**Kick-off memo: one tracked test rover**

A local robotics group needs a home-built tracked rover with several wheels in each track. It will try out sensors and control programs in the group's hall and on the paved yard outside, in dry weather. Members will keep adding and moving boards with hand tools, so the electronics stay open and within reach. We build one, with no series to follow.

What it must do:
- Carry 2 kg on its deck.
- Stay within 800 mm long, 600 mm wide and 550 mm high, and under 25 kg without payload.
- With payload, drive at 0.3 m/s on level ground, turn on the spot and climb a 15 degree ramp. It must stand on that ramp with the power off.
- Clear the ground by 30 mm.
- Run from batteries on board at 12 V, with 135 W drawn at full steady load, for 20 minutes.
- Sense a wall, or a box at least 180 mm tall, at either end, and stop. A bump at 0.3 m/s with payload must bend nothing.
- Have a stop button that cuts motor power. Power returns only when somebody restarts it on purpose.
- Let a member take up track slack without removing any part.
- Show the ground just ahead on camera, with lamps.

It must mate with the group's own equipment:
- a five-core tether for serial line and video, ending in a nine-pole D-sub plug
- a charger lead with a four-pole XLR connector
- an 82 x 55 mm breadboard, on top and in easy reach

We are a small general workshop with welding, lathe, printers, saws, mill, router and hand tools. Outside we can call on sheet-metal firms, foundries, moulders, platers, circuit-board houses and the usual stockholders.

The designer's answer:

## What the ramp and the turn demand

I size for the mass limit plus payload: 27 kg, or 265 N.

- **Ramp:** 265 x sin 15° = 69 N. With an assumed 10 % rolling drag of 26 N, that is 95 N, or 48 N a track.
- **Turn on the spot:** with friction 0.6, each track needs 0.6 x 265 x L / (4 x B) of scrub force, where L is ground contact and B is track spacing.
- **Bump:** 27 kg at 0.3 m/s carries ½ x 27 x 0.3² = 1.2 J.

## Main choices

| Question | Taken | Alternative, and why it loses |
|---|---|---|
| Track shape | Three road wheels, 236 mm contact, both end wheels raised | End wheels on the ground give 414 mm contact: 47 N of scrub a track instead of 27 N, and no ramp at the nose |
| Belt | Flat, driven by friction | A toothed belt needs toothed wheels and passes the motor's full peak torque into the structure |
| Drive wheel | Own shaft, a bearing on each side | Hung on the motor's 10 mm shaft, 168 N of belt pull at 76 mm is 13 N m, or 130 MPa reversing every turn |
| Slack | Roller on a hinged arm, pushed by a screw | A sliding idler alone must be held by hand against 84 N x (1 + cos 46°) = 142 N along its slots while it is clamped |
| Hull | Plywood box with aluminium where loads enter | A folded metal tub needs a new insulated fixing for each moved board |
| Front bumper | Plate sliding on two rods | A hinged plate hardly moves when struck near its hinge |

## Belt grip and motor torque

Each belt is 65 x 2 mm and 1,330 mm long inside. The wheels stretch it by 0.52 %. At 2.5 N/mm per 1 %, that is 2.5 x 65 x 0.52 = 84 N a run.

The roller presses the top run down behind the idler, so the belt wraps the drive wheel by about 174°. With friction 0.3, the grip is 168 x (2.5 - 1) / (2.5 + 1) = 72 N a track, against 48 N needed. The roller clears the belt on the drive wheel by 5.6 mm, and the side panel by 2 mm when its arm is lifted. Set 5 mm further back, it would grip better but clear the belt by only 1.3 mm, where grit from the yard can jam and stop a track. End wheels are 125 mm across, with outer discs 1 mm smaller, so that the crown centres the belt.

The ramp needs 48 N x 63.5 mm = 3.0 N m a side. A 12 V wiper-class worm gearmotor gives 5 N m at 50 rpm. Its 14 N m peak would pull 220 N, so the belt slips first and protects the gears. Speed is π x 0.127 x 50 / 60 = 0.33 m/s. The self-locking worm holds the rover on the ramp.

## Keeping belt pull off the motor

A 6003 bearing inside and a 6000 outside carry the drive shaft. The motor's cross pin sits with play in a fork, so it passes torque and no side load. Shaft bending is about 2.4 N m, or 25 MPa at 10 mm.

The outer bearing's carrier is held by M5 screws in 7 mm holes of an outer plate. It finds its place on the shaft before it is tightened. The plate hangs from an end beam across the tail, and a pine batten braces the tail wall against the bulkhead.

The road wheels and idlers overhang on 10 mm C45 axles. The idler takes the most belt pull. In reverse at the grip limit a run reaches 120 N, which puts 228 N on the wheel. At 45.5 mm that is 10.4 N m, or 106 MPa.

## Wheels from sheet

Twelve wheels are each five 15 mm plywood discs, glued and screwed. Bonded aluminium liners take the bearings. In the idle wheels the outer bearing is fixed and the inner one slides, so swelling wood doesn't load them.

## Two bumpers

The front plate's rods run in acetal guides 198 mm apart, so a corner blow still slides it back. Switches trip at 3 mm and polyurethane buffers start at 4 mm of a 10.5 mm stroke.

A 30 x 30 x 2 mm box section, 516 mm long, lies across the front of the plate on the screws that hold the rods. The lamps end level with the plate and the camera stands 15 mm ahead of it, so without this bar a wall would strike them first. With the bumper pushed fully back, a wall still stops 30 - 10.5 - 15 = 4.5 mm short of the camera.

The bar also covers the outer drive plates, 148 mm outside the rods. There 2 mm sheet would yield at 275 x 127 x 2² / 6 / 148 = 157 N, while 1.2 J over 6.5 mm of buffer averages 185 N. The drilled box section takes 170 x 1,490 / 148 = 1,710 N. A push at its very end loads the front and the rear guides with 258 / 198 = 1.3 times itself; with friction 0.2 that holds back 2 x 1.3 x 0.2 = 0.52 of the push, so the bumper still slides.

The rear bar, also 516 mm long, hangs on two 5 mm levers from a cross shaft. Its switches trip within 2 mm and its buffers start at 3 mm. A screw through each rear buffer holds that end of the bar in when the other end is struck.

## Materials and processes for one vehicle

Nothing here justifies tooling, so shapes come from sheet, bar and stock section.

| Pieces | Material | Process and what it asks |
|---|---|---|
| Hull, deck, shelves, wheel discs and faces | Plywood, 3 to 15 mm | Routed; rounded inside corners, edge holes drilled in a jig |
| Battens, bearers, runners | Pine | Sawn and drilled |
| Axle and front rails, idler plates, tension arms | Aluminium 6061-T6 | Laser cut, flat |
| Beams, bumper bars, top angles, slotted rails | Aluminium 6063-T6 | Sawn from section and drilled |
| Motor and lamp brackets | Aluminium 5052-H32 | Laser cut and bent |
| Axles, drive shafts | Steel C45 | Turned, zinc plated |
| Hubs, housings, liners | Aluminium 6061-T6 | Turned; related bores in one chucking |
| Roller straps | Steel S235 | Laser cut, bent, axle holes drilled last |
| Guides, pivot blocks | Acetal | Sawn and drilled |
| Circuit boards | FR4 | Etched and soldered |

Belts, gearmotors, bearings, hinges, switches, batteries, lamps and camera are bought.

## Power, stop and wiring

A 7 Ah battery feeds the motors and a 1.3 Ah one the logic, each with a fuse beside it. Two motors at 5 A make 120 W; lamps, camera and logic bring it to about 135 W. Both motors' peak is 28 A, so the switch, relay and plug in the motor supply are rated 30 A.

The stop button drops a self-holding relay that only the start button brings back. Motor supply wires are 2.5 mm², motor leads 1.5 mm² and signals 0.5 mm². They run as loose tied bundles so that members can trace and change them.

## Assembly and service

1. Clamp batteries to the floor; add hull sides, rails and motors.
2. Fit tail, walls, beams and nose rails.
3. Fit axles and wheels, slide the belts on from the side, then close the outer plates.
4. Hinge on the roller arms and fit the cross bar with its tension screws. Set the idlers while the belts are slack, then stretch the belts with the last four turns of the screws.
5. Fit bumpers, side panels, deck, boards and wires.

With the arm level, the screw has no travel left. For later slack, back it off, slide the idler forward in its 16 mm slots, clamp it, and turn the screw down again.

## Check against the brief

| Target | Verdict |
|---|---|
| 2 kg on deck | Met, once the coiled tether is lifted off the deck; included in the loads above |
| 800 x 600 x 550 mm | Met: about 732 x 516 x 470 over screw heads, wires and shaft ends |
| Under 25 kg | About 23 kg from the drawn volumes; to be weighed |
| 0.3 m/s | Met: 0.33 at rated speed |
| Ramp and turn | Met on torque; grip and balance to be tested |
| Stand without power | The worms lock the tracks; grip and balance on the ramp to be tested |
| 30 mm clearance | Met: 36 |
| 12 V, 135 W, 20 minutes | Voltage and power met; lamps and camera share the motor battery, so 7 Ah / 11 A is 38 minutes nominal, less at this rate, to be tested. The maker's discharge table must be read at 11 A first; under 20 minutes, a larger motor battery is needed |
| Sense a wall or box | Sensing met at both ends, for a wall and for a 180 mm box anywhere across the 516 mm: the front bar lies 116 to 146 mm above the ground and the rear bar 133 to 163 mm. **Stopping missed when a control program fails**, as the bumper switches act only through it. With a sound program, stopping is to be tested |
| Bump at 0.3 m/s | **Missed for a box that meets only the outer part of a bar**: at the end of the front bar, 185 N x 258 mm, shared by two rods, is 24 N m or 243 MPa in each. That is the average. Buffers that push back evenly harder peak at twice that, 486 MPa, and the rods yield at 275 MPa, so any box wholly more than 258 x 275 / 486 = 146 mm off the middle bends them. The M4 screws in the rods' ends bear the same twist on a lever of 5 mm: 48 N m / 5 mm = 9.6 kN at the peak, which breaks them. The rear levers aren't worked out for such a blow either. Otherwise to be tested, with a wall held 4.5 mm off the camera; the rear levers' threads reach about three quarters of yield |
| Stop and restart | Met |
| Take up slack | Met: nuts and screws are loosened, but no part is removed |
| Camera and lamps | Fitted: the camera looks 25° down, with a lamp on each side. Its middle line meets the ground about 0.7 m ahead. The front bar hides only the first 15 mm of ground before it; how near the camera sees depends on its lens, to be tested. Lighting isn't shown: the lamps point level from 303 mm up, and the spot on the camera's middle line lies about 23° below them, so their brackets must tip them down |
| Tether, charger, breadboard | Breadboard met: 82 x 55 mm, on the top tray. The five-core tether with its nine-pole plug and a female four-pole XLR socket are fitted; the plug's pin order, and the charger lead's gender and pole order, must be asked of the group |

I accept these trade-offs, save where a change is named:
- Lightly loaded motors may exceed 0.33 m/s, and the bump grows with the square of speed. The top speed on level ground has to be measured, and the bumpers worked out for it.
- A blow on the outer part of a bar can bend the front rods or the rear levers, or break the screws in the rods' ends, so all three must be made strong enough for it. The twist on them at the buffers' peak force has to be worked out.
- Bumper switches act through the controller, not the stop relay. New programs can fail, so each bumper's switches must also cut the motor relays for that direction directly. How the boards feed those relays' coils through contacts that open when struck has to be worked out.
- Boards and wiring are open, so the rover stays out of rain.

Still to be drawn into the model below:
- Holding up release: front rods, their end screws and rear levers that bear a blow at the bars' outer ends, direct cut-off by the bumper switches, lamp brackets that tip the lamps down.

design.py (build123d, millimetres) builds the pieces and their assembly, and ends with product, the parts list, where each made piece names the folder of its shop programs. Its other words: bodies: what moves as one, the first standing still; joins: how the copies of a body hold; joints: a tree, each at 0 in the pose drawn; flexible: thin and springy; stops: copies that meet at the end of a range; couples: gears, screws, belts and cables; followers: pushed along until they touch; rolls: how it runs on the floor; springs: their two ends; cables: drawn only; order: each copy with the way it comes from, and how far; show: about six seconds of the product at work; along: threaded on before the wire is fixed; bends: pressed aside as the other moves; yearly: how many are made in a year; spec: the ratings, loads, sizes and flows of such a product; drives: what moves each axis; tools: tool points with their payload. Part 1 of 4:

FILE: design.py
"""Home-made tracked rover: plywood hull and wheels, aluminium rails, two friction belts, open electronics.

x runs toward the end plate, z up from the ground; "near" is the -y side, "far" the +y side.
Sizes in y are distances from the centre plane, and s = -1 or 1 picks the side.
"""
import math
from collections import defaultdict
from contextlib import contextmanager

from build123d import *


NEAR, FAR = -1, 1
SIDES = {NEAR: "near", FAR: "far"}
UP, DOWN, AHEAD, BACK = (0, 0, 1), (0, 0, -1), (1, 0, 0), (-1, 0, 0)
ON_FLOOR = (Align.CENTER, Align.CENTER, Align.MIN)
HANGING = (Align.CENTER, Align.CENTER, Align.MAX)

# ---- Stock and holes
PLY, THIN_PLY, THICK_PLY, RAIL_T, PLATE = 12, 9, 15, 3, 4
LEAD_IN, PRESS, SLIDE = 0.5, 0.01, 0.02  # chamfer at a seat, a bearing's interference in metal, and its play on an axle
ROUTER_R = 4  # inside corners of routed panels
CLEAR = {2.9: 3.2, 3: 3.4, 3.5: 3.8, 4: 4.5, 5: 5.5, 6: 6.6, 10: 10.5}
PILOT = {2.9: 2, 3: 2.1, 3.5: 2.5, 4: 2.8}
NUTS = {3: (5.5, 2.4), 4: (7, 3.2), 5: (8, 4.7), 6: (10, 5.2), 10: (16, 8.4), 12: (18, 10.8)}  # ISO 4032: across flats, height
LOCK_COLLARS = {3: 1.6, 4: 1.8, 5: 1.5, 6: 1.8, 10: 3}  # ISO 10511: the nylon insert above that height
WASHERS = {"Washer": {5: (5.3, 10, 1), 6: (6.4, 12, 1.6), 10: (10.5, 20, 2)},  # ISO 7089: bore, outside, thickness
           "Large washer": {4: (4.3, 12, 1), 5: (5.3, 15, 1), 6: (6.4, 18, 1.6), 10: (10.5, 30, 2.5)}}  # ISO 7093, where a loaded bolt bears on wood
BEARING_6000, BEARING_6003 = (10, 15.1, 26, 8), (17, 22.8, 35, 10)  # bore, inner ring, outside, width

# ---- Hull
HULL_IN = 117
HULL_OUT = HULL_IN + THIN_PLY
RAIL_OUT = HULL_OUT + RAIL_T
KEEL_Z, FLOOR_Z, DECK_Z = 36, 108, 381
FLOOR_TOP, FLOOR_MID, DECK_TOP = FLOOR_Z + PLY, FLOOR_Z + PLY / 2, DECK_Z + THIN_PLY
TAIL_X, BODY_X, BULKHEAD_X, FRONT_WALL_X, BROW_X, NOSE_X, FLOOR_END, DECK_END = -246, -65, -59, 181, 200, 246, 272, 212
TAIL_BACK, FRONT_FACE = TAIL_X - THICK_PLY, FRONT_WALL_X + PLY
TAIL_HALF, TAIL_Z, BULKHEAD_TOP = 90, (100, 305), 306
HULL_OUTLINE = [(TAIL_X, 100), (-185, KEEL_Z), (165, KEEL_Z), (228, 98), (NOSE_X, 98), (NOSE_X, 252), (BROW_X, 252), (BROW_X, DECK_Z),
                (BODY_X, DECK_Z), (BODY_X, 172), (-160, 172), (-160, 136), (TAIL_X, 136)]
WINDOW = ((-42, 18), (FLOOR_TOP + 2, 168))  # x and z of the opening beside the battery
HULL_CUTS = [((66, 156), (246, 364)), ((-30, 30), (218, 292))]  # openings for wires and lightness
FLOOR_CUTS, FLOOR_NOSE = [((-216, -170), (-42, 42)), ((-158, -72), (-85, 85)), ((-36, 34), (2, 85)), ((48, 166), (-85, 85))], 98
BULKHEAD_CUTS = [((-95, -32), (142, 284)), ((-18, 18), (142, 200)), ((32, 95), (142, 284))]
FRONT_WALL_CUTS, TAIL_CUT = [((-85, 85), (134, 242)), ((-8, 85), (258, 318)), ((-22, 80), (334, 366))], ((-68, 68), (146, 208))
FAR_PANEL_CUTS = [((-24, 26), (238, 296)), ((190, 224), (256, 374))]
CUT_R, WIRE_HOLE_D, WIRE_HOLE = 10, 22, (134, 260)
FLOOR_SCREWS, RAIL_SCREWS = (-225, -150, -80, 230), (24, 74, 117, 190)  # x, along the floor's edge
BULKHEAD_SCREWS, FRONT_WALL_SCREWS, TAIL_SCREWS = (190, 280), (160, 225, 340), (-60, 0, 60)
DECK_SCREWS, DECK_CUTS = (-40, 50, 170), [((-50, -6), (-25, 60)), ((20, 120), (-44, 56))]  # openings to reach the inside
EDGE_PILOT = 29
BATTEN_W, BATTEN_Z, BATTEN_SCREWS = 40, (215, 260), (-9, 9)
BEARER_X, BEARER_W, BEARER_H, BEARER_SCREWS = (-141, 40), 20, 32, (-50, -10, 28)
BEARER_Y, BEARER_MID = HULL_IN - BEARER_W / 2, BULKHEAD_TOP + BEARER_H / 2
MEMBER, MEMBERS = 12, [(-59, 60), (59, 60), (185, 84)]  # square cross members under the floor
PANEL_IN = 156
PANEL_OUT = PANEL_IN + THIN_PLY
PANEL_OUTLINE = [(-40, 212), (150, 240), (258, 240), (258, 322), (240, 322), (240, DECK_TOP), (16, DECK_TOP), (16, 312), (-40, 312)]
POST_X, POST_Z, POST_W, POST_SCREWS, POST_FEET = (50, 170), (248, 376), 20, (272, 352), (292, 332)  # battens behind the side panels

# ---- Tracks
BELT_T, BELT_W, BELT_L = 2, 65, 1330  # inside length as sold; the wheels stretch it by 0.52 %, to 84 N a run
ROAD_D, END_D, ROLLER_D, CROWN = 100, 125, 95, 1
DISC, DISCS, FACE_T, FACE_RIM = THICK_PLY, 5, 3, 2.5
WHEEL_IN = 137
WHEEL_OUT, TRACK_Y = WHEEL_IN + DISCS * DISC, WHEEL_IN + DISCS * DISC / 2
WHEEL_BORE, MIDDLE_BORE, DISC_EDGE = 21, 30, 1  # bores of the end discs and the middle discs
LINER = (29, BEARING_6000[2] + SLIDE, 10)  # outside, bore, length: the seat of a 6000 bearing, bonded into an end disc
POCKET_D, POCKET_L = LINER[0] + 0.4, LINER[2]
SPOKE_W, RIM_W, BOSS_R, SPOKE_R = 13, 7, 20, 4  # three openings in each disc
TIE_R = {ROAD_D: 36, ROLLER_D: 34, END_D: 45}  # three tie screws a wheel
ROAD_PITCH, ROAD_Z = 118, ROAD_D / 2 + BELT_T
ROADS = [(k * ROAD_PITCH, ROAD_Z) for k in (-1, 0, 1)]
IDLER, DRIVE, ROLLER = (209, 163), (-205, 175), (-101, 230)  # the roller clears the belt on the drive wheel by 5.6, so that grit falls through
ROAD_CLOCKS, FLAG_ANGLE = (48, 15, 20), 66
FLAG_R, FLAG_W, FLAG_T = (13, 50), 17, 0.5
SLEEVE_D, SLEEVE_BORE, SLEEVE_L = 14, 11, 5
SPACER_L = DISCS * DISC - 2 * BEARING_6000[3]
AXLE_D, AXLE_STUB, AXLE_COLLAR, AXLE_L, AXLE_THREADS = 10, 28, (20, 6), 106, (18, 21)  # M10 at both ends
AXLE_RAIL = (300, 42)
REAR_RAIL, REAR_RAIL_AT, REAR_RAIL_BOLTS, REAR_RAIL_DROP = (20, 30, 3, 196), (-102, 110), (-86, 86), 17  # sections: w, h, wall, length
IDLER_PLATE, IDLER_BOLTS, IDLER_SPARES = ((57, 245), (125, 186)), [(70, 174), (129, 174)], [(76, 151), (139, 163), (130, 150)]
TAKE_UP, TAKE_UP_SLOT = 16, 8  # the idler and its plate slide forward in slots of the hull side, for 2 % more belt
NUT_BAR = (76, 16, 6)  # inside the hull, so that the plate's two screws are worked from outside alone
NUT_BAR_AT = ((IDLER_BOLTS[0][0] + IDLER_BOLTS[1][0]) / 2, IDLER_BOLTS[0][1])

MOTOR_Y, MOTOR_PCD, MOTOR_BOSS, MOTOR_SHAFT = 98, 50.8, 26, (10, 18)  # wiper motor face: three M6 on 50.8, round a boss
WORM_AT, CAN_D, CAN_X, GEAR_CASE_D = (26, -26), 60, (42, 128), 76
MOTOR_BRACKET, MOTOR_BRACKET_W, MOTOR_BRACKET_R, MOTOR_BRACKET_CORNER = [(-45, PLATE / 2), (0, PLATE / 2), (0, 100)], 70, 5, 5
MOTOR_FEET, MOTOR_FOOT_Y = (-22, 22), 70
HOUSING_D, HOUSING_L, HOUSING_BORE, HOUSING_SPIGOT = 66, 14, MOTOR_BOSS + 0.05, (32, 8)  # the spigot's bore centres it on the motor's boss
HOUSING_Y = MOTOR_Y + PLATE
HUB_Y, SHAFT_Y, PIN_Y, PIN_D = HOUSING_Y + HOUSING_L, 99, 125, 4
MOTOR_PIN_Y, MOTOR_PIN_L = 102.5, 20
SHAFT_COLLAR = (21, HUB_Y - BEARING_6003[3] - SHAFT_Y)
SOCKET, FORK = (MOTOR_SHAFT[0] + 0.6, 19), (PIN_D + 0.2, 6)  # both have play: the motor's pin passes torque, and no side load
HUB_STEPS = [(22, 2), (28, 14), (64, 5), (LINER[0], BEARING_6000[3])]  # diameter, length: nose, boss, flange, spigot
HUB_SCREW_R, HUB_BORE, BUSH_BORE = 25, 17.03, 10.05
JOURNAL_L, SHAFT_L, SHAFT_THREAD = WHEEL_IN + BEARING_6000[3] - SHAFT_Y, 159, 17
OUTER_Y, OUTER_T, OUTER_PLATE = 238, 3, ((-288, -178), (158, 255))
CARRIER_T, CARRIER_R, CARRIER_SCREWS = 12, (17, 8), [(-206, 208), (-269, 178)]
CARRIER_HOLE = 7  # the carrier finds its place on the shaft before its screws are tightened
EDGE_STRIP = (OUTER_PLATE[1][1] - OUTER_PLATE[1][0], 12, 2)
BUSH_L = OUTER_Y - WHEEL_OUT
TOP_ANGLE, TOP_ANGLE_X, TOP_SCREWS, TOP_SCREW_Z, TOP_BOLTS, TOP_BOLT_Y = (30, 30, 3, 92), -242, (-257, -215), 242, (-283, -269), 222

# ---- Tail beams and tensioners
END_BEAM, END_BEAM_Z, END_BEAM_BOLTS, PIVOT_BEAM_BOLTS = (30, 30, 2, 460), 240, (-58, 58), (-150, 150)
CRUSH_SLEEVE = (10, 7, END_BEAM[0] - END_BEAM[2])  # keeps a through bolt from squeezing the beam
END_BEAM_X = TAIL_BACK - END_BEAM[0] / 2
SLOT_RAIL_W, SLOT_RAIL_H, SLOT_PITCH = 40, 20, 20  # 20 x 40 slotted section, slot 6
SLOT = [(3, 0), (3, 1.8), (5.4, 1.8), (5.4, 3.4), (2.7, 6.1)]  # half a slot: across, depth
SLOT_CORE_D, SLOT_VOID = 4.2, [(2.8, -8.2), (2.8, -5.9), (5.8, -2.9), (5.8, 2.9), (2.8, 5.9), (2.8, 8.2)]
SLOT_RAIL_X = TAIL_BACK - SLOT_RAIL_W / 2
SLOTS_X, SLOT_RAIL_BACK = (SLOT_RAIL_X - SLOT_PITCH / 2, SLOT_RAIL_X + SLOT_PITCH / 2), TAIL_BACK - SLOT_RAIL_W
HINGE_RAIL_L, HINGE_RAIL_Z, HINGE_RAIL_SCREWS = 430, 286, (-65, 65)
LOW_RAIL_L, LOW_RAIL_Z, LOW_RAIL_SCREWS = 360, 128, (-40, 40)
ARM_TOP, ARM_W, ARM_X = HINGE_RAIL_Z + SLOT_RAIL_H / 2, 50, (-250, -89, -62)  # rear end, outer and inner front corner
LEAF_T, LEAF_L, KNUCKLE_D, LEAF_HOLES = 2.5, 40, 8, [(35, -17), (35, 17), (15, 0)]  # butt hinge 50 x 80
HINGE = (SLOTS_X[0] + LEAF_HOLES[0][0], ARM_TOP + LEAF_T)
ARM_SPARES, ARM_LIFT = [(-200, -15), (-200, 15)], 12.5
STRAP_T, STRAP_W, STRAP_R, STRAP_CORNER, STRAP_BORE, STRAP_SCREWS = 3, 25, 10, 10, 10.3, (-14, 14)
STRAP_HALF, STRAP_Z = DISCS * DISC / 2 + SLEEVE_L + STRAP_T / 2, ARM_TOP - PLATE - STRAP_T / 2
STRAP_DROP = STRAP_Z - ROLLER[1]
STRAP = [(-STRAP_HALF, -STRAP_DROP - 15), (-STRAP_HALF, 0), (STRAP_HALF, 0), (STRAP_HALF, -STRAP_DROP - 15)]
CROSS_BAR, CROSS_BAR_Z, CROSS_BOLT_X, ADJUSTER_X, ADJUSTER_L = (45, 20, 5, 412), BULKHEAD_TOP + BEARER_H, -118, -126, 50
ADJUSTER_PITCH = 1.75
ADJUSTER_TURNS = (CROSS_BAR_Z - NUTS[12][1] - ARM_TOP) / ADJUSTER_PITCH

# ---- Rear bumper
BAR, BAR_AT, BAR_PITCH = (35, 30, 2, 516), (-334, 163), 40
LEVER_D, LEVER_Y, LEVER_X, LEVER_Z, LEVER_LEAN, LEVER_R, LEVER_THREAD = 5, 100, -347, (151, 180, 340), 16, 20, 20  # z: foot, knee, top
PIVOT_Z, PIVOT_D, PIVOT_L = 245, 10, 216
PIVOT_BEAM, PIVOT_BEAM_AT = (30, 30, 2, 360), (TAIL_BACK - END_BEAM[0], 226)
BEAM_SCREW_X, BEAM_SCREW_YS, BEAM_SPARE_Y = -311, (125, 165), 145
BLOCK, BLOCK_YS, BLOCK_SCREW_X, BLOCK_SCREWS = (44, 24, 26), (-85, -35, 35, 85), -308, (-6, 6)
SPRING, SPRING_FREE, SPRING_COILS = (12, 0.9, 33), 44, 7  # outside, wire, fitted length
REAR_BUFFER = (9, 5.5, 30)  # inside each spring; the bar meets it after 3 mm, and a pair takes a 1.3 J knock in 3.5 mm more
TIE_SCREW_PLAY = 0.2  # a screw through each buffer holds that end of the bar in, so a knock on the other end cannot bend the levers
SPRING_BRACKET, SPRING_FEET, SPRING_FOOT, SPRING_RISE, REAR_SPRING_Y = (25, 25, 3, 30), (-8, 8), 10, 15, 140
SWITCH, SWITCH_HOLES, SWITCH_SET, PLUNGER = (22, 12, 26), (-8, 8), 16, (5, 18)  # plunger switch, 10 stroke; holes SWITCH_SET behind its face
REAR_SWITCH_Z, SWITCH_FOOT, REAR_SWING = 331, 22, 4.5
REAR_SWITCH_X, PLUNGER_OUT = -295, (3, 13)  # the switch's face; how far a plunger stands out, pressed and free


def lever_x(z):
    """Where the middle of the bumper lever is at that height."""
    return LEVER_X + (z - LEVER_Z[1]) * math.tan(math.radians(LEVER_LEAN))


LEVER_HALF = LEVER_D / 2 / math.cos(math.radians(LEVER_LEAN))
PIVOT_X = lever_x(PIVOT_Z)
LEVER_REST = lever_x(ARM_TOP + 3) + LEVER_HALF  # the foot of the switch bracket is the lever's rest
SWITCH_BRACKET = (30, 48, 3, TAIL_BACK - 1 - LEVER_REST)
SWITCH_BRACKET_X, SWITCH_BRACKET_Y = LEVER_REST + SWITCH_BRACKET[3] / 2, SWITCH[1] / 2 + SWITCH_BRACKET[2]

# ---- Front bumper: the plate slides straight back on two rods, wherever it is struck
END_PLATE_X, END_PLATE_T, END_PLATE_W, END_PLATE_Z = 329, 2, 414, (96, 223)
FRONT_BAR = (*END_BEAM[:3], 516)  # across the plate: as wide as the drives, and ahead of the lamps and the camera
FRONT_STROKE = 10.5  # the switches trip at 3, and the buffers work from 4 on and stop the plate before a plunger bottoms
ROD_Y, ROD_Z, ROD_D, ROD_L, ROD_THREAD, GUIDE_BORE = 110, 131, 10, 250, 15, 10.3  # the plate's two screws go into the rods' ends
FRONT_GUIDE, FRONT_GUIDE_AT, FRONT_GUIDE_SCREWS, FRONT_GUIDE_SCREW_Z = (22, 26, 36), (294, 104), (-5, 5), 112
REAR_GUIDE, REAR_GUIDE_X, REAR_GUIDE_SCREWS, REAR_GUIDE_SCREW_Y = (26, 28, 20), 96, (-7, 7), 96
ROD_NOTCH = (103, 138)  # y and z of the front wall's notches
COLLAR = (20, ROD_D, 10)  # DIN 705; behind the front guide, it is the bumper's rest
BUFFER, ROD_BUFFER = (9, 24), (16, 10.2, 20)  # inside each spring, and round each rod
FRONT_RAIL = [(-55, 111), (6, 111), (6, 107), (58, 107), (58, 98), (267, 98), (275, 102), (316, 102), (316, 123), (-55, 123)]
FRONT_RAIL_SLOTS = (96, 140)
UPRIGHT, UPRIGHT_X, UPRIGHT_Z, UPRIGHT_BOLTS = (20, 3), 257, (100, 250), (110, 240)  # a bolt at each end, clear of the idler plate's travel
SWITCH_ARM = [(205, 229), (226, 191), (274, 191), (274, 165), (316, 165), (316, 229), (298, 250), (205, 250)]
ARM_BOLTS, ARM_HOLES, FRONT_SPRING_Z, FRONT_SWITCH = [(214, 240), (234, 201)], (228, 240), 187, (315, 211)

MOTOR_BATTERY, MOTOR_BATTERY_AT = (65, 151, 94), (230, 0)  # 12 V 7 Ah
LOGIC_BATTERY, LOGIC_BATTERY_AT = (43, 97, 52), (-3, -62)  # 12 V 1.3 Ah
BATTERY_SEAT, CLAMP_BAR, CLAMP_GAP = 4, (20, 3), 8
TAB_W = {MOTOR_BATTERY: 6.3, LOGIC_BATTERY: 4.8}
BATTERY_SEATS = [((x - w / 2 - 0.5, x + w / 2 + 0.5), (y - l / 2 - 0.5, y + l / 2 + 0.5))
                 for (w, l, _), (x, y) in ((MOTOR_BATTERY, MOTOR_BATTERY_AT), (LOGIC_BATTERY, LOGIC_BATTERY_AT))]
BATTERY_Z = FLOOR_TOP - BATTERY_SEAT
MOTOR_CLAMP, LOGIC_CLAMP = MOTOR_BATTERY[1] / 2 + CLAMP_GAP, LOGIC_BATTERY[0] / 2 + CLAMP_GAP
CLAMP_BOLTS = [[(MOTOR_BATTERY_AT[0], k * MOTOR_CLAMP) for k in (-1, 1)], [(LOGIC_BATTERY_AT[0] + k * LOGIC_CLAMP, LOGIC_BATTERY_AT[1]) for k in (-1, 1)]]

# ---- Carriers and boards
BOARD_T, BOARD_SPACER, BOARD_INSET = 1.6, 5, 4
RELAY_BOARD, POWER_BOARD, CONTROL_BOARD, INPUT_BOARD, SERIAL_BOARD, SENSOR_BOARD = (156, 52), (120, 48), (96, 80), (90, 46), (100, 36), (90, 96)
SOCKET_PITCH = {"J": 5.08, "X": 6.35, "P": 2.5}  # screw terminals for 17.5 A and for 32 A, keyed headers
SOCKETS = {  # x, y, turn and ways; a terminal that isn't turned takes its wires from -y
    "relay": {"J1": (71, -5.08, 90, 3), "J2": (-71, -2.54, -90, 6), "X1": (70, 10.5, 90, 2), "P1": (-42, 20, 0, 9)},
    "power": {"J1": (34, -17, 0, 2), "J2": (-35, 17, 180, 2)},
    "control": {"J1": (-20, -33, 0, 2), "P1": (20, -33, 0, 9), "P2": (-41, 0, 90, 6), "P3": (41, 12, 90, 6), "P4": (41, -12, 90, 4), "P5": (24, 33, 0, 4)},
    "input": {**{f"J{k + 1}": (18 * k - 27, -17, 0, 3) for k in range(4)}, "P1": (22, 16, 0, 6)},
    "serial": {"P1": (42, 0, 90, 4), "P2": (-41, 0, 90, 5), "P3": (-30, 0, 90, 2)},
    "sensor": {"J1": (-24, -41, 0, 4)},
}
AXIAL_CAP, AXIAL_CAP_AT = (20, 46, 52), (-25, 0)  # diameter, length, lead spacing
SHELF, SHELF_SCREWS, POWER_AT = ((33, 212), (-188, -100)), [(48, -111), (122, -111), (197, -111)], (98, -160)
RELAY_WALL, RELAY_WALL_Y, RELAY_WALL_SCREWS, RELAY_AT = ((0, 190), (DECK_TOP, 448)), -58, (20, 95, 170), (80, 420)
HOOD, HOOD_SCREWS, HOOD_REACH = (35, 20, 2, 158), (-60, 60), 30
SERIAL_WALL, SERIAL_WALL_X, SERIAL_WALL_SCREWS, SERIAL_AT = ((-50, 108), (DECK_TOP, 440)), 150, (-32, 90), (29, 414)
INPUT_WALL, INPUT_WALL_X, INPUT_WALL_SCREWS, INPUT_AT = ((-55, 130), (DECK_TOP, 457)), 194, (-35, 95), (40, 422)
SENSOR_WALL, SENSOR_WALL_X, SENSOR_AT = ((-57, 173), (335, 450)), 243, (45, 396)
EDGING, EDGING_GAP = (98, 8, 6), 1  # beside and under the sensor board
PACKER, PACKER_YS, PACKER_Z, PACKER_SCREWS = (SENSOR_WALL_X - FRONT_FACE, 20, 35), (-45, 102), 357, (-7, 7)
RUNNER_X, RUNNER, RUNNER_YS, RUNNER_SCREWS = (-176, -4), (20, 18), (-45, 80), (-50, -22)
RUNNER_TOP = DECK_TOP + RUNNER[1]
REAR_SHELF, REAR_SHELF_SCREW, REAR_INPUT_AT = ((-176, -117), (-140, 92)), -146, (-146, -14)
TRAY, TRAY_SCREW, CONTROL_AT = ((-112, -4), (-56, 150)), -84, (-58, -6)
BREADBOARD, BREADBOARD_AT = (82, 55, 9), (-60, 120)
PLUG, PLUG_AT = (36, 32, 15), (84, 84)  # nine-pole plug of the tether
CLIP, CLIP_SCREW = (3.6, 1.3, 9), 8  # P-clip: bore, wall, width
TETHER_CLIP, VIDEO_CLIP_Y = (104, 116), 122  # on the deck, and on top of the input wall
EYE, EYE_X, EYE_YS, EYE_SCREWS, EYE_THREAD = (24, 40), -178, (-105, 55), (14, 30), 9  # infrared sensors under the rear shelf

# ---- Fittings on the sides and the nose
SINK, SINK_AT, SINK_BASE, SINK_FINS, FIN_T, SINK_SCREWS = (50, 26, 112), (-35, 374), 4, (-24, -17, 17, 24), 2, [(-9, -8), (9, -8)]
RESISTOR, RESISTOR_AT, RESISTOR_HOLE, RESISTOR_LEADS = (16, 21, 5), (-48, 48), 5, (10.2, 10)  # TO-247; pitch and length of its leads
THERMOSTAT, THERMOSTAT_AT, THERMOSTAT_SCREWS = (16, 11), 8, (-12, 12)
CAP, CAP_AT, CAP_TAB = (24, 38), (30, 338), 45
STRIP_PITCH, STRIP_BODY, STRIP_WAYS, STRIP_SCREW = 8, (16, 13), 8, 16  # terminal strip, 4 mm2
STRIPS = {"front": (226, 356, 90), "middle": (72, 300, 0)}  # x, z, turn
SWITCH_PLATE, SWITCH_PLATE_AT, SWITCH_PLATE_SCREWS, MAIN_SWITCH_X = (68, 28, 2), (143, 301), (-28, 26), 134
FUSE_BOX, FUSE_AT, FUSE_SCREWS = (34, 22, 16), (208, 274), (-22, 22)
BATTERY_FUSE, BATTERY_FUSE_SCREW = (32, 14, 24), 13  # holder of a blade fuse
MOTOR_FUSE_AT, LOGIC_FUSE_AT = (-45, 254), (48, 198)  # y, z on the front wall; x, z inside the near hull side
STOP_AT, START_AT = (120, 335), (80, 335)  # x, z on the far panel
STOP_RELAY, STOP_RELAY_AT, STOP_RELAY_SCREWS = (52, 34, 26), (-55, 292), (-30, 30)  # y, z on the front wall
STOP_RELAY_TABS = {11: (2, -8), 14: (18, -8), 21: (2, 8), 24: (18, 8), "A1": (-18, 8), "A2": (-18, -8)}
STOP_POCKET = (32, 4)  # leaves 5 mm of panel for the button to clamp
CHARGE_AT, CHARGE_D, CHARGE_FLANGE, CHARGE_SCREWS = (92, 282), 24, (26, 31, 2), [(-9.5, 12), (9.5, -12)]  # XLR socket, size D
CHARGE_POLES = 4
TIE, CONNECTOR, FLAT_PLUG = (6, 2.2, 30), (9, 12, 16), (44, 13, 26)  # radius, wire, tails; in-line connector; harness plug
LAMP, LAMP_AT, LAMP_RISE, LAMP_SCREWS = (26, 52), (277, 303), 15, [(-31, -6.5), (-31, 6.5)]
LAMP_FACES = {NEAR: -PANEL_OUT, FAR: PANEL_IN}  # both brackets lie on the near face of their panel
STRIP_T = 3
LAMP_BRACKET, LAMP_BRACKET_W = [(-44, STRIP_T / 2), (0, STRIP_T / 2), (0, 28)], 26
# The camera looks down past the end plate and stands 15 mm ahead of it; the front bar's face stays ahead of the camera even at the end of the bumper's stroke.
CAMERA, CAMERA_AT, CAMERA_DIP, CAMERA_REACH, CAMERA_SCREWS = (44, 42, 30), (-25, 350), 25, 54, (18, 29)
CAMERA_WAY = (math.cos(math.radians(CAMERA_DIP)), -math.sin(math.radians(CAMERA_DIP)))
CAMERA_ARM, CAMERA_BRACKET_W = CAMERA_REACH + 15, 20
CAMERA_BRACKET = [(STRIP_T / 2, 36), (STRIP_T / 2, 0), (STRIP_T / 2 + CAMERA_ARM * CAMERA_WAY[0], CAMERA_ARM * CAMERA_WAY[1])]


# ======================================================================== features that many pieces share
def drill(d, spots, way=UP, depth=None):
    """Holes that enter at the spots, on a face that looks along way."""
    with Locations(*[Plane(p, z_dir=way) for p in spots]):
        Hole(d / 2, depth)


def countersink(screw, spots, way=UP, depth=None):
    """Clearance holes for countersunk wood screws."""
    with Locations(*[Plane(p, z_dir=way) for p in spots]):
        CounterSinkHole(CLEAR[screw] / 2, screw, depth, 90)


def slots(d, spots, travel, depth):
    """Slots through a plate, each from its spot along x."""
    with BuildSketch() as sketch:
        with Locations(*[(x + travel / 2, y) for x, y in spots]):
            SlotCenterToCenter(abs(travel), d)
    extrude(sketch.sketch, depth, mode=Mode.SUBTRACT)


def on(z, spots):
    return [(x, y, z) for x, y in spots]


def ring(r, count=3, start=0):
    return [(r * math.cos(math.radians(start + k * 360 / count)), r * math.sin(math.radians(start + k * 360 / count))) for k in range(count)]


def corners(board, at=(0, 0), turned=False):
    """The four mounting holes of a circuit board."""
    w, h = board[::-1] if turned else board
    return [(at[0] + i * (w / 2 - BOARD_INSET), at[1] + j * (h / 2 - BOARD_INSET)) for i in (-1, 1) for j in (-1, 1)]


def oblong(xs, ys, r=0):
    with BuildSketch() as sketch:
        with Locations((sum(xs) / 2, sum(ys) / 2)):
            Rectangle(xs[1] - xs[0], ys[1] - ys[0])
        if r:
            fillet(sketch.vertices(), r)
    return sketch.sketch


def outline(points, inside_r, outside_r=0):
    """A polygon, given counter-clockwise, with its inside and outside corners rounded."""
    with BuildSketch() as sketch:
        Polygon(*points, align=None)
        for a, b, c in zip(points[-1:] + points, points, points[1:] + points[:1]):
            r = outside_r if (b[0] - a[0]) * (c[1] - b[1]) > (b[1] - a[1]) * (c[0] - b[0]) else inside_r
            if r:
                fillet(sketch.vertices().sort_by_distance(b)[0], r)
    return sketch.sketch


def angle_section(w, h, wall, length):
    """An angle across x, at the start of its length: leg w lies along y, leg h along z."""
    with BuildSketch(Plane.YZ.offset(-length / 2)) as sketch:
        Polygon((0, 0), (w, 0), (w, wall), (wall, wall), (wall, h), (0, h), align=None)
    return sketch.sketch


def strip_section(path, t, r):
    """A strip of thickness t bent along a path in x and z, with inside radius r."""
    with BuildSketch(Plane.XZ) as sketch:
        with BuildLine():
            FilletPolyline(*path, radius=r + t / 2)
        trace(line_width=t)
    return sketch.sketch


def round_ends(part, path, t, r):
    """Rounds the four corners of a bent strip."""
    across = part.edges().filter_by(GeomType.LINE).filter_by(lambda e: abs(e.length - t) < 1e-4)
    fillet([e for e in across if any(math.dist((e.center().X, e.center().Z), p) < 1e-3 for p in (path[0], path[-1]))], r)


def rim(part, d, z):
    """The round edges of that diameter at that height."""
    return part.edges().filter_by(GeomType.CIRCLE).filter_by(lambda e: abs(2 * e.radius - d) < 1e-3 and abs(e.arc_center.Z - z) < 1e-3)


def turned(points):
    """Half a section in r and z, to be revolved about z."""
    with BuildSketch(Plane.XZ) as sketch:
        Polygon(*points, align=None)
    return sketch.sketch


def hexagon(flats, z=0):
    with BuildSketch(Plane.XY.offset(z)) as sketch:
        RegularPolygon(flats / 2, 6, major_radius=False)
    return sketch.sketch


# ======================================================================== wheels
def make_disc(d, ties, pocket=False, hub=False):
    """One layer of a wheel; an end layer has a pocket for a bearing's liner."""
    with BuildPart() as disc:
        Cylinder(d / 2, DISC, align=ON_FLOOR)
        chamfer(disc.edges().sort_by(Axis.Z)[-1], DISC_EDGE)
        Hole((WHEEL_BORE if pocket else MIDDLE_BORE) / 2)
        with BuildSketch():
            Circle(d / 2 - RIM_W)
            Circle(BOSS_R, mode=Mode.SUBTRACT)
            with PolarLocations(d / 4, 3):
                Rectangle(d / 2, SPOKE_W, mode=Mode.SUBTRACT)
            fillet(vertices(), SPOKE_R)
        extrude(amount=DISC, mode=Mode.SUBTRACT)
        drill(PILOT[4], on(DISC, ring(ties)))
        if pocket:
            drill(POCKET_D, [(0, 0, DISC)], depth=POCKET_L)
        if hub:
            drill(PILOT[4], on(DISC, ring(HUB_SCREW_R)))
    return disc.part


def make_wheel_face(d, screwed=True, bore=WHEEL_BORE):
    """The painted disc that closes a wheel."""
    with BuildPart() as face:
        Cylinder(d / 2 - FACE_RIM, FACE_T, align=ON_FLOOR)
        Hole(bore / 2)
        if screwed:
            countersink(4, on(FACE_T, ring(TIE_R[d])))
    return face.part


def make_road_disc():
    return make_disc(ROAD_D, TIE_R[ROAD_D])


def make_road_end_disc():
    return make_disc(ROAD_D, TIE_R[ROAD_D], pocket=True)


def make_roller_disc():
    return make_disc(ROLLER_D, TIE_R[ROLLER_D])


def make_roller_end_disc():
    return make_disc(ROLLER_D, TIE_R[ROLLER_D], pocket=True)


def make_large_disc():
    return make_disc(END_D, TIE_R[END_D])


def make_large_end_disc():
    """Smaller than the middle discs: the crown that centres the belt."""
    return make_disc(END_D - CROWN, TIE_R[END_D], pocket=True)


def make_hub_disc():
    return make_disc(END_D - CROWN, TIE_R[END_D], pocket=True, hub=True)


def make_road_face():
    return make_wheel_face(ROAD_D)


def make_idler_face():
    return make_wheel_face(END_D)


def make_roller_face():
    """Glued on, so its bore lets the bearing pass; the strap hides it."""
    return make_wheel_face(ROLLER_D, screwed=False, bore=BEARING_6000[2] + 1)


def make_roller_back():
    """Its bore leaves the inner bearing free to float."""
    return make_wheel_face(ROLLER_D, bore=BEARING_6000[2] + 1)


def make_drive_face():
    """Its bore lets the wheel bush pass, however thick the plywood comes; the outer plate hides it."""
    return make_wheel_face(END_D, screwed=False, bore=BEARING_6000[2] + 1)


def make_drive_back():
    return make_wheel_face(END_D, bore=HUB_STEPS[2][0] + 2)


def make_flag():
    with BuildPart() as flag:
        extrude(oblong(FLAG_R, (-FLAG_W / 2, FLAG_W / 2), 1), FLAG_T)
    return flag.part


def axle_profile():
    """Stub, collar, shoulder for the bearing's inner ring, and seat; z = 0 bears on the rail."""
    r, (collar, step), shoulder = (AXLE_D - SLIDE) / 2, AXLE_COLLAR, WHEEL_IN - RAIL_OUT
    return [(r - 1, -AXLE_STUB), (r, 1 - AXLE_STUB), (r, 0), (collar / 2, 0), (collar / 2, step), (SLEEVE_D / 2, step), (SLEEVE_D / 2, shoulder),
            (r, shoulder), (r, AXLE_L - 1), (r - 1, AXLE_L)]


def make_axle():
    with BuildPart() as axle:
        revolve(turned([(0, -AXLE_STUB), *axle_profile(), (0, AXLE_L)]), Axis.Z)
    return axle.part


def make_tube(d, bore, length):
    with BuildPart() as tube:
        Cylinder(d / 2, length, align=ON_FLOOR)
        Hole(bore / 2)
    return tube.part


def make_spacer_tube():
    return make_tube(SLEEVE_D, SLEEVE_BORE, SPACER_L)


def make_sleeve():
    return make_tube(SLEEVE_D, SLEEVE_BORE, SLEEVE_L)


def make_bearing_liner():
    """A wheel's outer bearing is bonded in its liner; the inner one slides in it as the wood swells."""
    d, bore, length = LINER
    with BuildPart() as liner:
        Cylinder(d / 2, length, align=ON_FLOOR)
        Hole(bore / 2)
        chamfer(rim(liner, bore, length), LEAD_IN)
    return liner.part


def belt_run(offset):
    """Points round the belt, offset from its inner face: where it meets each wheel, the middle of the wrap, and where it leaves."""
    wheels = [(ROADS[0], ROAD_D / 2 + offset), (ROADS[2], ROAD_D / 2 + offset), (IDLER, END_D / 2 + offset),
              (ROLLER, -(ROLLER_D / 2 + BELT_T - offset)), (DRIVE, END_D / 2 + offset)]
    normals = [math.atan2(b[1] - a[1], b[0] - a[0]) - math.acos((ra - rb) / math.dist(a, b)) for (a, ra), (b, rb) in zip(wheels, wheels[1:] + wheels)]
    wraps = []
    for ((x, z), r), meets, leaves in zip(wheels, normals[-1:] + normals, normals):
        wrap = (leaves - meets) % math.tau - (math.tau if r < 0 else 0)
        wraps.append([(x + r * math.cos(meets + k * wrap), z + r * math.sin(meets + k * wrap)) for k in (0, 0.5, 1)])
    return wraps


def make_belt():
    with BuildPart() as belt:
        with BuildSketch():
            for offset, mode in ((BELT_T, Mode.ADD), (0, Mode.SUBTRACT)):
                wraps = belt_run(offset)
                with BuildLine():
                    for wrap, following in zip(wraps, wraps[1:] + wraps):
                        ThreePointArc(*wrap)
                        Line(wrap[-1], following[0])
                make_face(mode=mode)
        extrude(amount=BELT_W / 2, both=True)
    return belt.part


# ======================================================================== drives
def shaft_profile():
    """Collar, the 6003's journal, the hub's seat, and the shank through the wheel."""
    collar, shoulder = SHAFT_COLLAR[0] / 2, SHAFT_COLLAR[1]
    journal, seat, r = (BEARING_6003[0] + PRESS / 2) / 2, (BEARING_6003[0] - SLIDE) / 2, (AXLE_D - SLIDE) / 2
    return [(collar, 0), (collar, shoulder), (journal, shoulder), (journal, HUB_Y - SHAFT_Y - LEAD_IN), (seat, HUB_Y - SHAFT_Y), (seat, JOURNAL_L - LEAD_IN),
            (seat - LEAD_IN, JOURNAL_L), (r, JOURNAL_L), (r, SHAFT_L - 1), (r - 1, SHAFT_L)]


def make_drive_shaft():
    """Its forked collar takes the pin in the gearmotor's shaft; M10 at the outer end."""
    w, depth = FORK
    with BuildPart() as shaft:
        revolve(turned([(0, 0), *shaft_profile(), (0, SHAFT_L)]), Axis.Z)
        drill(SOCKET[0], [(0, 0, 0)], DOWN, SOCKET[1])
        chamfer(rim(shaft, SOCKET[0], 0), LEAD_IN)
        half = [(w / 2 + LEAD_IN, 0), (w / 2, LEAD_IN), (w / 2, depth)]
        extrude(turned(half + [(-x, z) for x, z in half[::-1]]), SHAFT_COLLAR[0], both=True, mode=Mode.SUBTRACT)
        drill(PIN_D, [(0, 0, PIN_Y - SHAFT_Y)], (0, 1, 0))
    return shaft.part


def make_hub():
    """Pinned to the drive shaft and screwed to the wheel."""
    with BuildPart() as hub:
        z = 0
        for d, length in HUB_STEPS:
            with Locations((0, 0, z)):
                Cylinder(d / 2, length, align=ON_FLOOR)
            z += length
        Hole(HUB_BORE / 2)
        chamfer(hub.edges().filter_by(GeomType.CIRCLE).group_by(Axis.Z)[-1], LEAD_IN)
        drill(PIN_D, [(0, 0, PIN_Y - HUB_Y)], (0, 1, 0))
        countersink(4, on(HUB_STEPS[0][1] + HUB_STEPS[1][1], ring(HUB_SCREW_R)), DOWN)
    return hub.part


def make_wheel_bush():
    """Centres the drive wheel's outer disc by its liner, in which it slides, and reaches to the outer bearing."""
    with BuildPart() as bush:
        Cylinder(BEARING_6000[2] / 2, BEARING_6000[3], align=ON_FLOOR)
        Cylinder(SLEEVE_D / 2, BUSH_L, align=ON_FLOOR)
        Hole(BUSH_BORE / 2)
        chamfer(rim(bush, BUSH_BORE, 0), LEAD_IN)
    return bush.part


def make_bearing_housing():
    """Seat for a 6003 bearing, in one bore with the spigot that goes over the wiper motor's boss."""
    with BuildPart() as housing:
        Cylinder(HOUSING_D / 2, HOUSING_L, align=ON_FLOOR)
        Cylinder(HOUSING_SPIGOT[0] / 2, HOUSING_SPIGOT[1], align=HANGING)
        Hole(HOUSING_BORE / 2)
        drill(BEARING_6003[2] - PRESS, [(0, 0, HOUSING_L)], depth=BEARING_6003[3])
        ends = housing.edges().filter_by(GeomType.CIRCLE).group_by(Axis.Z)
        chamfer(ends[0] + ends[-1], LEAD_IN)
        drill(CLEAR[6], on(HOUSING_L, ring(MOTOR_PCD / 2, start=90)))
    return housing.part


def make_motor_bracket():
    axle = DRIVE[1] - FLOOR_TOP
    with BuildPart() as bracket:
        extrude(strip_section(MOTOR_BRACKET, PLATE, MOTOR_BRACKET_R), MOTOR_BRACKET_W / 2, both=True)
        round_ends(bracket, MOTOR_BRACKET, PLATE, MOTOR_BRACKET_CORNER)
        drill(HOUSING_SPIGOT[0] + 0.5, [(0, 0, axle)], AHEAD, PLATE)
        drill(CLEAR[6], [(0, y, axle + z) for y, z in ring(MOTOR_PCD / 2, start=90)], AHEAD, PLATE)
        drill(CLEAR[6], [(MOTOR_FOOT_Y - MOTOR_Y - PLATE / 2, y, PLATE) for y in MOTOR_FEET], depth=PLATE)
    return bracket.part


def make_carrier(s):
    """Holds the outer 6000 bearing behind the outer plate, on two M5 screws."""
    ears = [(x - DRIVE[0], z - DRIVE[1]) for x, z in CARRIER_SCREWS]
    with BuildPart() as carrier:
        with BuildSketch():
            Circle(CARRIER_R[0])
            for ear in ears:
                with Locations(Location((ear[0] / 2, ear[1] / 2), math.degrees(math.atan2(ear[1], ear[0])))):
                    SlotCenterToCenter(math.hypot(*ear), 2 * CARRIER_R[1])
            fillet([v for v in vertices() if abs(math.hypot(v.X, v.Y) - CARRIER_R[0]) < 1e-3 and v.X < CARRIER_R[0] - 1], 6)
        extrude(amount=CARRIER_T)
        Hole(WHEEL_BORE / 2)
        drill(BEARING_6000[2] - PRESS, [(0, 0, CARRIER_T)], depth=BEARING_6000[3])
        chamfer(rim(carrier, BEARING_6000[2] - PRESS, CARRIER_T), LEAD_IN)
        drill(5, on(CARRIER_T, ears))
        if s == FAR:
            mirror(about=Plane.YZ, mode=Mode.REPLACE)
    return carrier.part


def make_near_carrier():
    return make_carrier(NEAR)


def make_far_carrier():
    return make_carrier(FAR)


def make_outer_plate():
    with BuildPart() as plate:
        extrude(oblong(*OUTER_PLATE, 1.5), OUTER_T)
        drill(SLEEVE_D + 3, on(OUTER_T, [DRIVE]))
        drill(CARRIER_HOLE, on(OUTER_T, CARRIER_SCREWS))
        drill(CLEAR[5], [(x, TOP_SCREW_Z, OUTER_T) for x in TOP_SCREWS])
    return plate.part


def make_strip(size):
    with BuildPart() as strip:
        Box(*size, align=ON_FLOOR)
    return strip.part


def make_edge_strip():
    """Lies along the outer plate's front edge."""
    return make_strip(EDGE_STRIP)


def make_top_angle(s):
    """Ties the outer plate to the end beam."""
    wall = TOP_ANGLE[2]
    with BuildPart() as angle:
        extrude(angle_section(*TOP_ANGLE), TOP_ANGLE[3], dir=AHEAD)
        drill(CLEAR[5], [(x - TOP_ANGLE_X, OUTER_Y + OUTER_T + wall - TOP_BOLT_Y, 0) for x in TOP_BOLTS], DOWN)
        drill(CLEAR[5], [(x - TOP_ANGLE_X, 0, OUTER_PLATE[1][1] + wall - TOP_SCREW_Z) for x in TOP_SCREWS], (0, -1, 0))
        if s == NEAR:
            mirror(about=Plane.YZ, mode=Mode.REPLACE)
    return angle.part


def make_near_top_angle():
    return make_top_angle(NEAR)


def make_far_top_angle():
    return make_top_angle(FAR)


# ======================================================================== hull
HULL_SCREWS = ([(x, FLOOR_MID) for x in FLOOR_SCREWS] + [(BULKHEAD_X + PLY / 2, z) for z in BULKHEAD_SCREWS]
               + [(FRONT_WALL_X + PLY / 2, z) for z in FRONT_WALL_SCREWS] + [(x, BEARER_MID) for x in BEARER_SCREWS])
REAR_RAIL_HOLES = [(REAR_RAIL_AT[0] + x, REAR_RAIL_AT[1] - REAR_RAIL_DROP) for x in REAR_RAIL_BOLTS]
POST_HOLES = [(x, z) for x in POST_X for z in POST_SCREWS]
SINK_HOLES = [(SINK_AT[0] + x, SINK_AT[1] + z) for x, z in SINK_SCREWS]
BATTEN_MID = sum(BATTEN_Z) / 2
PACKER_HOLES = [(y, PACKER_Z + z) for y in PACKER_YS for z in PACKER_SCREWS]
STOP_RELAY_HOLES = [(STOP_RELAY_AT[0] + y, STOP_RELAY_AT[1]) for y in STOP_RELAY_SCREWS]
MOTOR_FUSE_HOLE, LOGIC_FUSE_HOLE = ((u, z + BATTERY_FUSE_SCREW) for u, z in (MOTOR_FUSE_AT, LOGIC_FUSE_AT))
REAR_GUIDE_HOLES = [(REAR_GUIDE_X + x, s * REAR_GUIDE_SCREW_Y) for s in SIDES for x in REAR_GUIDE_SCREWS]
FRONT_GUIDE_HOLES = [(FRONT_GUIDE_AT[0] + x, FRONT_GUIDE_SCREW_Z) for x in FRONT_GUIDE_SCREWS]


def make_hull_side(s):
    """Drawn in x and z, outer face up."""
    with BuildPart() as side:
        extrude(outline(HULL_OUTLINE, ROUTER_R), THIN_PLY)
        drill(CLEAR[10], on(THIN_PLY, ROADS))
        slots(CLEAR[10], [IDLER], TAKE_UP, THIN_PLY)
        slots(TAKE_UP_SLOT, IDLER_BOLTS, TAKE_UP, THIN_PLY)
        drill(CLEAR[6], on(THIN_PLY, MEMBERS))
        drill(CLEAR[5], on(THIN_PLY, REAR_RAIL_HOLES + ARM_BOLTS))
        drill(CLEAR[3.5], [(x, FLOOR_MID, THIN_PLY) for x in RAIL_SCREWS])
        countersink(3.5, on(THIN_PLY, HULL_SCREWS))
        countersink(3.5, [(x, z, 0) for x in POST_X for z in POST_FEET], DOWN)
        for cut in HULL_CUTS:
            extrude(oblong(*cut, CUT_R), THIN_PLY, mode=Mode.SUBTRACT)
        extrude(oblong(*WINDOW, ROUTER_R), THIN_PLY, mode=Mode.SUBTRACT)
        drill(PILOT[3], [(x, DECK_Z, THIN_PLY / 2) for x in DECK_SCREWS], (0, 1, 0), 19)
        if s == NEAR:
            drill(PILOT[3.5], on(THIN_PLY, SINK_HOLES))
            drill(PILOT[2.9], on(THIN_PLY, [LOGIC_FUSE_HOLE]))
        else:
            mirror(about=Plane.YZ, mode=Mode.REPLACE)
    return side.part


def make_near_hull_side():
    return make_hull_side(NEAR)


def make_far_hull_side():
    return make_hull_side(FAR)


def make_floor():
    """With a seat for each battery."""
    with BuildPart() as floor:
        half = [(TAIL_X, -HULL_IN), (NOSE_X - 2, -HULL_IN), (NOSE_X - 2, -FLOOR_NOSE), (FLOOR_END, -FLOOR_NOSE)]
        extrude(outline(half + [(x, -y) for x, y in half[::-1]], ROUTER_R), PLY)
        for cut in FLOOR_CUTS:
            extrude(oblong(*cut, CUT_R), PLY, mode=Mode.SUBTRACT)
        for seat in BATTERY_SEATS:
            extrude(Plane.XY.offset(PLY) * oblong(*seat, ROUTER_R), -BATTERY_SEAT, mode=Mode.SUBTRACT)
        drill(CLEAR[6], on(PLY, sum(CLAMP_BOLTS, []) + [(DRIVE[0] + x, s * MOTOR_FOOT_Y) for x in MOTOR_FEET for s in SIDES]))
        drill(PILOT[3.5], on(PLY, REAR_GUIDE_HOLES))
        for s in SIDES:
            drill(PILOT[3.5], [(x, s * HULL_IN, PLY / 2) for x in FLOOR_SCREWS + RAIL_SCREWS], (0, s, 0), EDGE_PILOT)
        drill(PILOT[3.5], [(TAIL_X, y, PLY / 2) for y in TAIL_SCREWS], BACK, EDGE_PILOT)
    return floor.part


def make_bulkhead():
    """Drawn in y and z, front face up."""
    with BuildPart() as wall:
        extrude(oblong((-HULL_IN, HULL_IN), (FLOOR_TOP, BULKHEAD_TOP)), PLY)
        for cut in BULKHEAD_CUTS:
            extrude(oblong(*cut, CUT_R), PLY, mode=Mode.SUBTRACT)
        countersink(4, [(y, BATTEN_MID, PLY) for y in BATTEN_SCREWS])
        for s in SIDES:
            drill(PILOT[3.5], [(s * HULL_IN, z, PLY / 2) for z in BULKHEAD_SCREWS], (s, 0, 0), EDGE_PILOT)
    return wall.part


def make_front_wall():
    """Drawn in y and z, front face up."""
    with BuildPart() as wall:
        half = [(ROD_NOTCH[0], FLOOR_TOP), ROD_NOTCH, (HULL_IN, ROD_NOTCH[1]), (HULL_IN, DECK_Z)]
        extrude(outline(half + [(-y, z) for y, z in half[::-1]], ROUTER_R), PLY)
        for cut in FRONT_WALL_CUTS:
            extrude(oblong(*cut, CUT_R), PLY, mode=Mode.SUBTRACT)
        countersink(3.5, on(0, PACKER_HOLES), DOWN)
        drill(PILOT[3.5], on(PLY, STOP_RELAY_HOLES))
        drill(PILOT[2.9], on(PLY, [MOTOR_FUSE_HOLE]))
        for s in SIDES:
            drill(PILOT[3.5], [(s * HULL_IN, z, PLY / 2) for z in FRONT_WALL_SCREWS], (s, 0, 0), EDGE_PILOT)
    return wall.part


def make_tail_wall():
    """Drawn in y and z, rear face up."""
    with BuildPart() as wall:
        extrude(oblong((-TAIL_HALF, TAIL_HALF), TAIL_Z), THICK_PLY)
        extrude(oblong(*TAIL_CUT, CUT_R), THICK_PLY, mode=Mode.SUBTRACT)
        countersink(3.5, [(y, FLOOR_MID, THICK_PLY) for y in TAIL_SCREWS])
        countersink(4, [(y, BATTEN_MID, THICK_PLY) for y in BATTEN_SCREWS])
        drill(CLEAR[6], [(y, END_BEAM_Z, THICK_PLY) for y in END_BEAM_BOLTS])
        drill(CLEAR[4], on(THICK_PLY, [(y, HINGE_RAIL_Z) for y in HINGE_RAIL_SCREWS] + [(y, LOW_RAIL_Z) for y in LOW_RAIL_SCREWS]))
    return wall.part


DECK_HOLES = [(x, s * (HULL_IN + THIN_PLY / 2)) for x in DECK_SCREWS for s in SIDES]
WALL_FEET = ([(x, RELAY_WALL_Y - PLY / 2) for x in RELAY_WALL_SCREWS] + [(SERIAL_WALL_X - PLY / 2, y) for y in SERIAL_WALL_SCREWS]
             + [(INPUT_WALL_X + PLY / 2, y) for y in INPUT_WALL_SCREWS])
RUNNER_FEET = [(x, y) for x in RUNNER_SCREWS for y in RUNNER_YS]


def make_deck():
    with BuildPart() as deck:
        extrude(oblong((BODY_X, DECK_END), (-HULL_OUT, HULL_OUT)), THIN_PLY)
        for cut in DECK_CUTS:
            extrude(oblong(*cut, CUT_R), THIN_PLY, mode=Mode.SUBTRACT)
        drill(PILOT[2.9], [(TETHER_CLIP[0], TETHER_CLIP[1] - CLIP_SCREW, THIN_PLY)])
        countersink(3, on(THIN_PLY, DECK_HOLES))
        countersink(3.5, on(0, WALL_FEET + RUNNER_FEET), DOWN)
        drill(PILOT[3.5], on(THIN_PLY, SHELF_SCREWS))
    return deck.part


def make_bay_batten():
    """Carries the belts' pull from the tail wall to the bulkhead."""
    length = BULKHEAD_X - TAIL_X
    with BuildPart() as batten:
        Box(length, BATTEN_W, BATTEN_Z[1] - BATTEN_Z[0])
        for end in (-1, 1):
            drill(PILOT[4], [(end * length / 2, y, 0) for y in BATTEN_SCREWS], (end, 0, 0), 39)
    return batten.part


def make_bearer():
    """Holds the cross bar down behind the body; glued and screwed to the hull side."""
    middle = sum(BEARER_X) / 2
    with BuildPart() as bearer:
        Box(BEARER_X[1] - BEARER_X[0], BEARER_W, BEARER_H)
        drill(PILOT[3.5], [(x - middle, 0, 0) for x in BEARER_SCREWS], (0, 1, 0))
        drill(CLEAR[5], [(CROSS_BOLT_X - middle, 0, 0)])
    return bearer.part

def make_panel_batten():
    with BuildPart() as batten:
        Box(POST_Z[1] - POST_Z[0], POST_W, PANEL_IN - HULL_OUT, align=ON_FLOOR)
        drill(PILOT[3.5], [(z - sum(POST_Z) / 2, 0, 0) for z in POST_SCREWS + POST_FEET])
    return batten.part


STRIP_HOLES = [(x + k * STRIP_SCREW * (not turn), z + k * STRIP_SCREW * bool(turn)) for x, z, turn in STRIPS.values() for k in (-1, 1)]
LAMP_HOLES = [(LAMP_AT[0] + x, LAMP_AT[1] + z) for x, z in LAMP_SCREWS]
SWITCH_PLATE_HOLES = [(SWITCH_PLATE_AT[0] + x, SWITCH_PLATE_AT[1]) for x in SWITCH_PLATE_SCREWS]
FUSE_HOLES = [(FUSE_AT[0] + x, FUSE_AT[1]) for x in FUSE_SCREWS]
CAP_HOLE = (CAP_AT[0], CAP_AT[1] + CAP_TAB)
CHARGE_HOLES = [(CHARGE_AT[0] - x, CHARGE_AT[1] + z) for x, z in CHARGE_SCREWS]


def make_side_panel(s):
    """The wiring panel above a track, drawn in x and z, outer face up."""
    with BuildPart() as panel:
        extrude(outline(PANEL_OUTLINE, ROUTER_R), THIN_PLY)
        countersink(3.5, on(THIN_PLY, POST_HOLES))
        drill(PILOT[2.9], on(THIN_PLY, LAMP_HOLES))
        if s == NEAR:
            drill(PILOT[2.9], on(THIN_PLY, STRIP_HOLES + SWITCH_PLATE_HOLES + FUSE_HOLES + [CAP_HOLE]))
            drill(WIRE_HOLE_D, on(THIN_PLY, [WIRE_HOLE]))
            drill(30, [(MAIN_SWITCH_X, SWITCH_PLATE_AT[1], THIN_PLY)])
        else:
            drill(22.5, on(THIN_PLY, [STOP_AT]))  # 22 mm push-button mounting
            drill(STOP_POCKET[0], on(THIN_PLY, [STOP_AT]), depth=STOP_POCKET[1])
            drill(12.5, on(THIN_PLY, [START_AT]))  # M12 push button
            drill(CHARGE_D, on(THIN_PLY, [CHARGE_AT]))
            drill(CLEAR[2.9], on(THIN_PLY, CHARGE_HOLES))
            for cut in FAR_PANEL_CUTS:
                extrude(oblong(*cut, CUT_R), THIN_PLY, mode=Mode.SUBTRACT)
            mirror(about=Plane.YZ, mode=Mode.REPLACE)
    return panel.part


def make_near_side_panel():
    return make_side_panel(NEAR)


def make_far_side_panel():
    return make_side_panel(FAR)


def make_cross_member():
    with BuildPart() as member:
        Box(2 * HULL_IN, MEMBER, MEMBER)
        for end in (-1, 1):
            drill(6, [(end * HULL_IN, 0, 0)], (end, 0, 0), 24)  # M6
    return member.part


def make_axle_rail():
    with BuildPart() as rail:
        extrude(oblong((-AXLE_RAIL[0] / 2, AXLE_RAIL[0] / 2), (KEEL_Z, KEEL_Z + AXLE_RAIL[1]), 4), RAIL_T)
        drill(AXLE_D + 0.2, on(RAIL_T, ROADS))
        drill(CLEAR[6], on(RAIL_T, MEMBERS[:2]))
    return rail.part


def make_rear_rail():
    with BuildPart() as rail:
        extrude(angle_section(*REAR_RAIL), REAR_RAIL[3], dir=AHEAD)
        drill(CLEAR[5], [(x, 0, REAR_RAIL_DROP) for x in REAR_RAIL_BOLTS + (-42, 42)], (0, -1, 0))
        drill(CLEAR[5], [(x, 12, 0) for x in (-70, -25, 25, 70)], DOWN)
    return rail.part


def make_front_rail():
    """Its front end carries the bumper's front guide."""
    with BuildPart() as rail:
        extrude(outline(FRONT_RAIL, 2, 1), RAIL_T)
        drill(CLEAR[4], on(RAIL_T, [(x, FLOOR_MID) for x in RAIL_SCREWS] + FRONT_GUIDE_HOLES + [(UPRIGHT_X, UPRIGHT_BOLTS[0])]))
        with BuildSketch():
            with Locations(*[(x, FLOOR_MID) for x in FRONT_RAIL_SLOTS]):
                SlotOverall(14, 4.5)
        extrude(amount=RAIL_T, mode=Mode.SUBTRACT)
    return rail.part


def make_idler_plate():
    with BuildPart() as plate:
        extrude(oblong(*IDLER_PLATE, 2), RAIL_T)
        drill(AXLE_D + 0.2, on(RAIL_T, [IDLER]))
        drill(CLEAR[5], on(RAIL_T, IDLER_BOLTS + IDLER_SPARES))
    return plate.part


def make_nut_bar():
    with BuildPart() as bar:
        Box(*NUT_BAR, align=ON_FLOOR)
        drill(5, [(x - NUT_BAR_AT[0], 0, NUT_BAR[2]) for x, _ in IDLER_BOLTS])  # M5
    return bar.part


# ======================================================================== tail beams and tensioners
def slot_rail_outline():
    """The slotted section, counter-clockwise: two slots in each wide face and one in each narrow face."""
    w, h, whole = SLOT_RAIL_W / 2, SLOT_RAIL_H / 2, [(-a, d) for a, d in SLOT] + SLOT[::-1]
    half = [(-w, -h), *[(x + a, d - h) for x in (-SLOT_PITCH / 2, SLOT_PITCH / 2) for a, d in whole], (w, -h), *[(w - d, a) for a, d in whole]]
    return half + [(-x, -y) for x, y in half]


def make_slot_rail(length):
    with BuildPart() as rail:
        with BuildSketch(Plane.YZ):
            Polygon(*slot_rail_outline(), align=None)
            Polygon(*SLOT_VOID, *[(-x, -y) for x, y in SLOT_VOID], align=None, mode=Mode.SUBTRACT)
            with GridLocations(SLOT_PITCH, 0, 2, 1):
                Circle(SLOT_CORE_D / 2, mode=Mode.SUBTRACT)
        extrude(amount=length / 2, both=True)
    return rail.part


def make_hinge_rail():
    return make_slot_rail(HINGE_RAIL_L)


def make_low_rail():
    return make_slot_rail(LOW_RAIL_L)
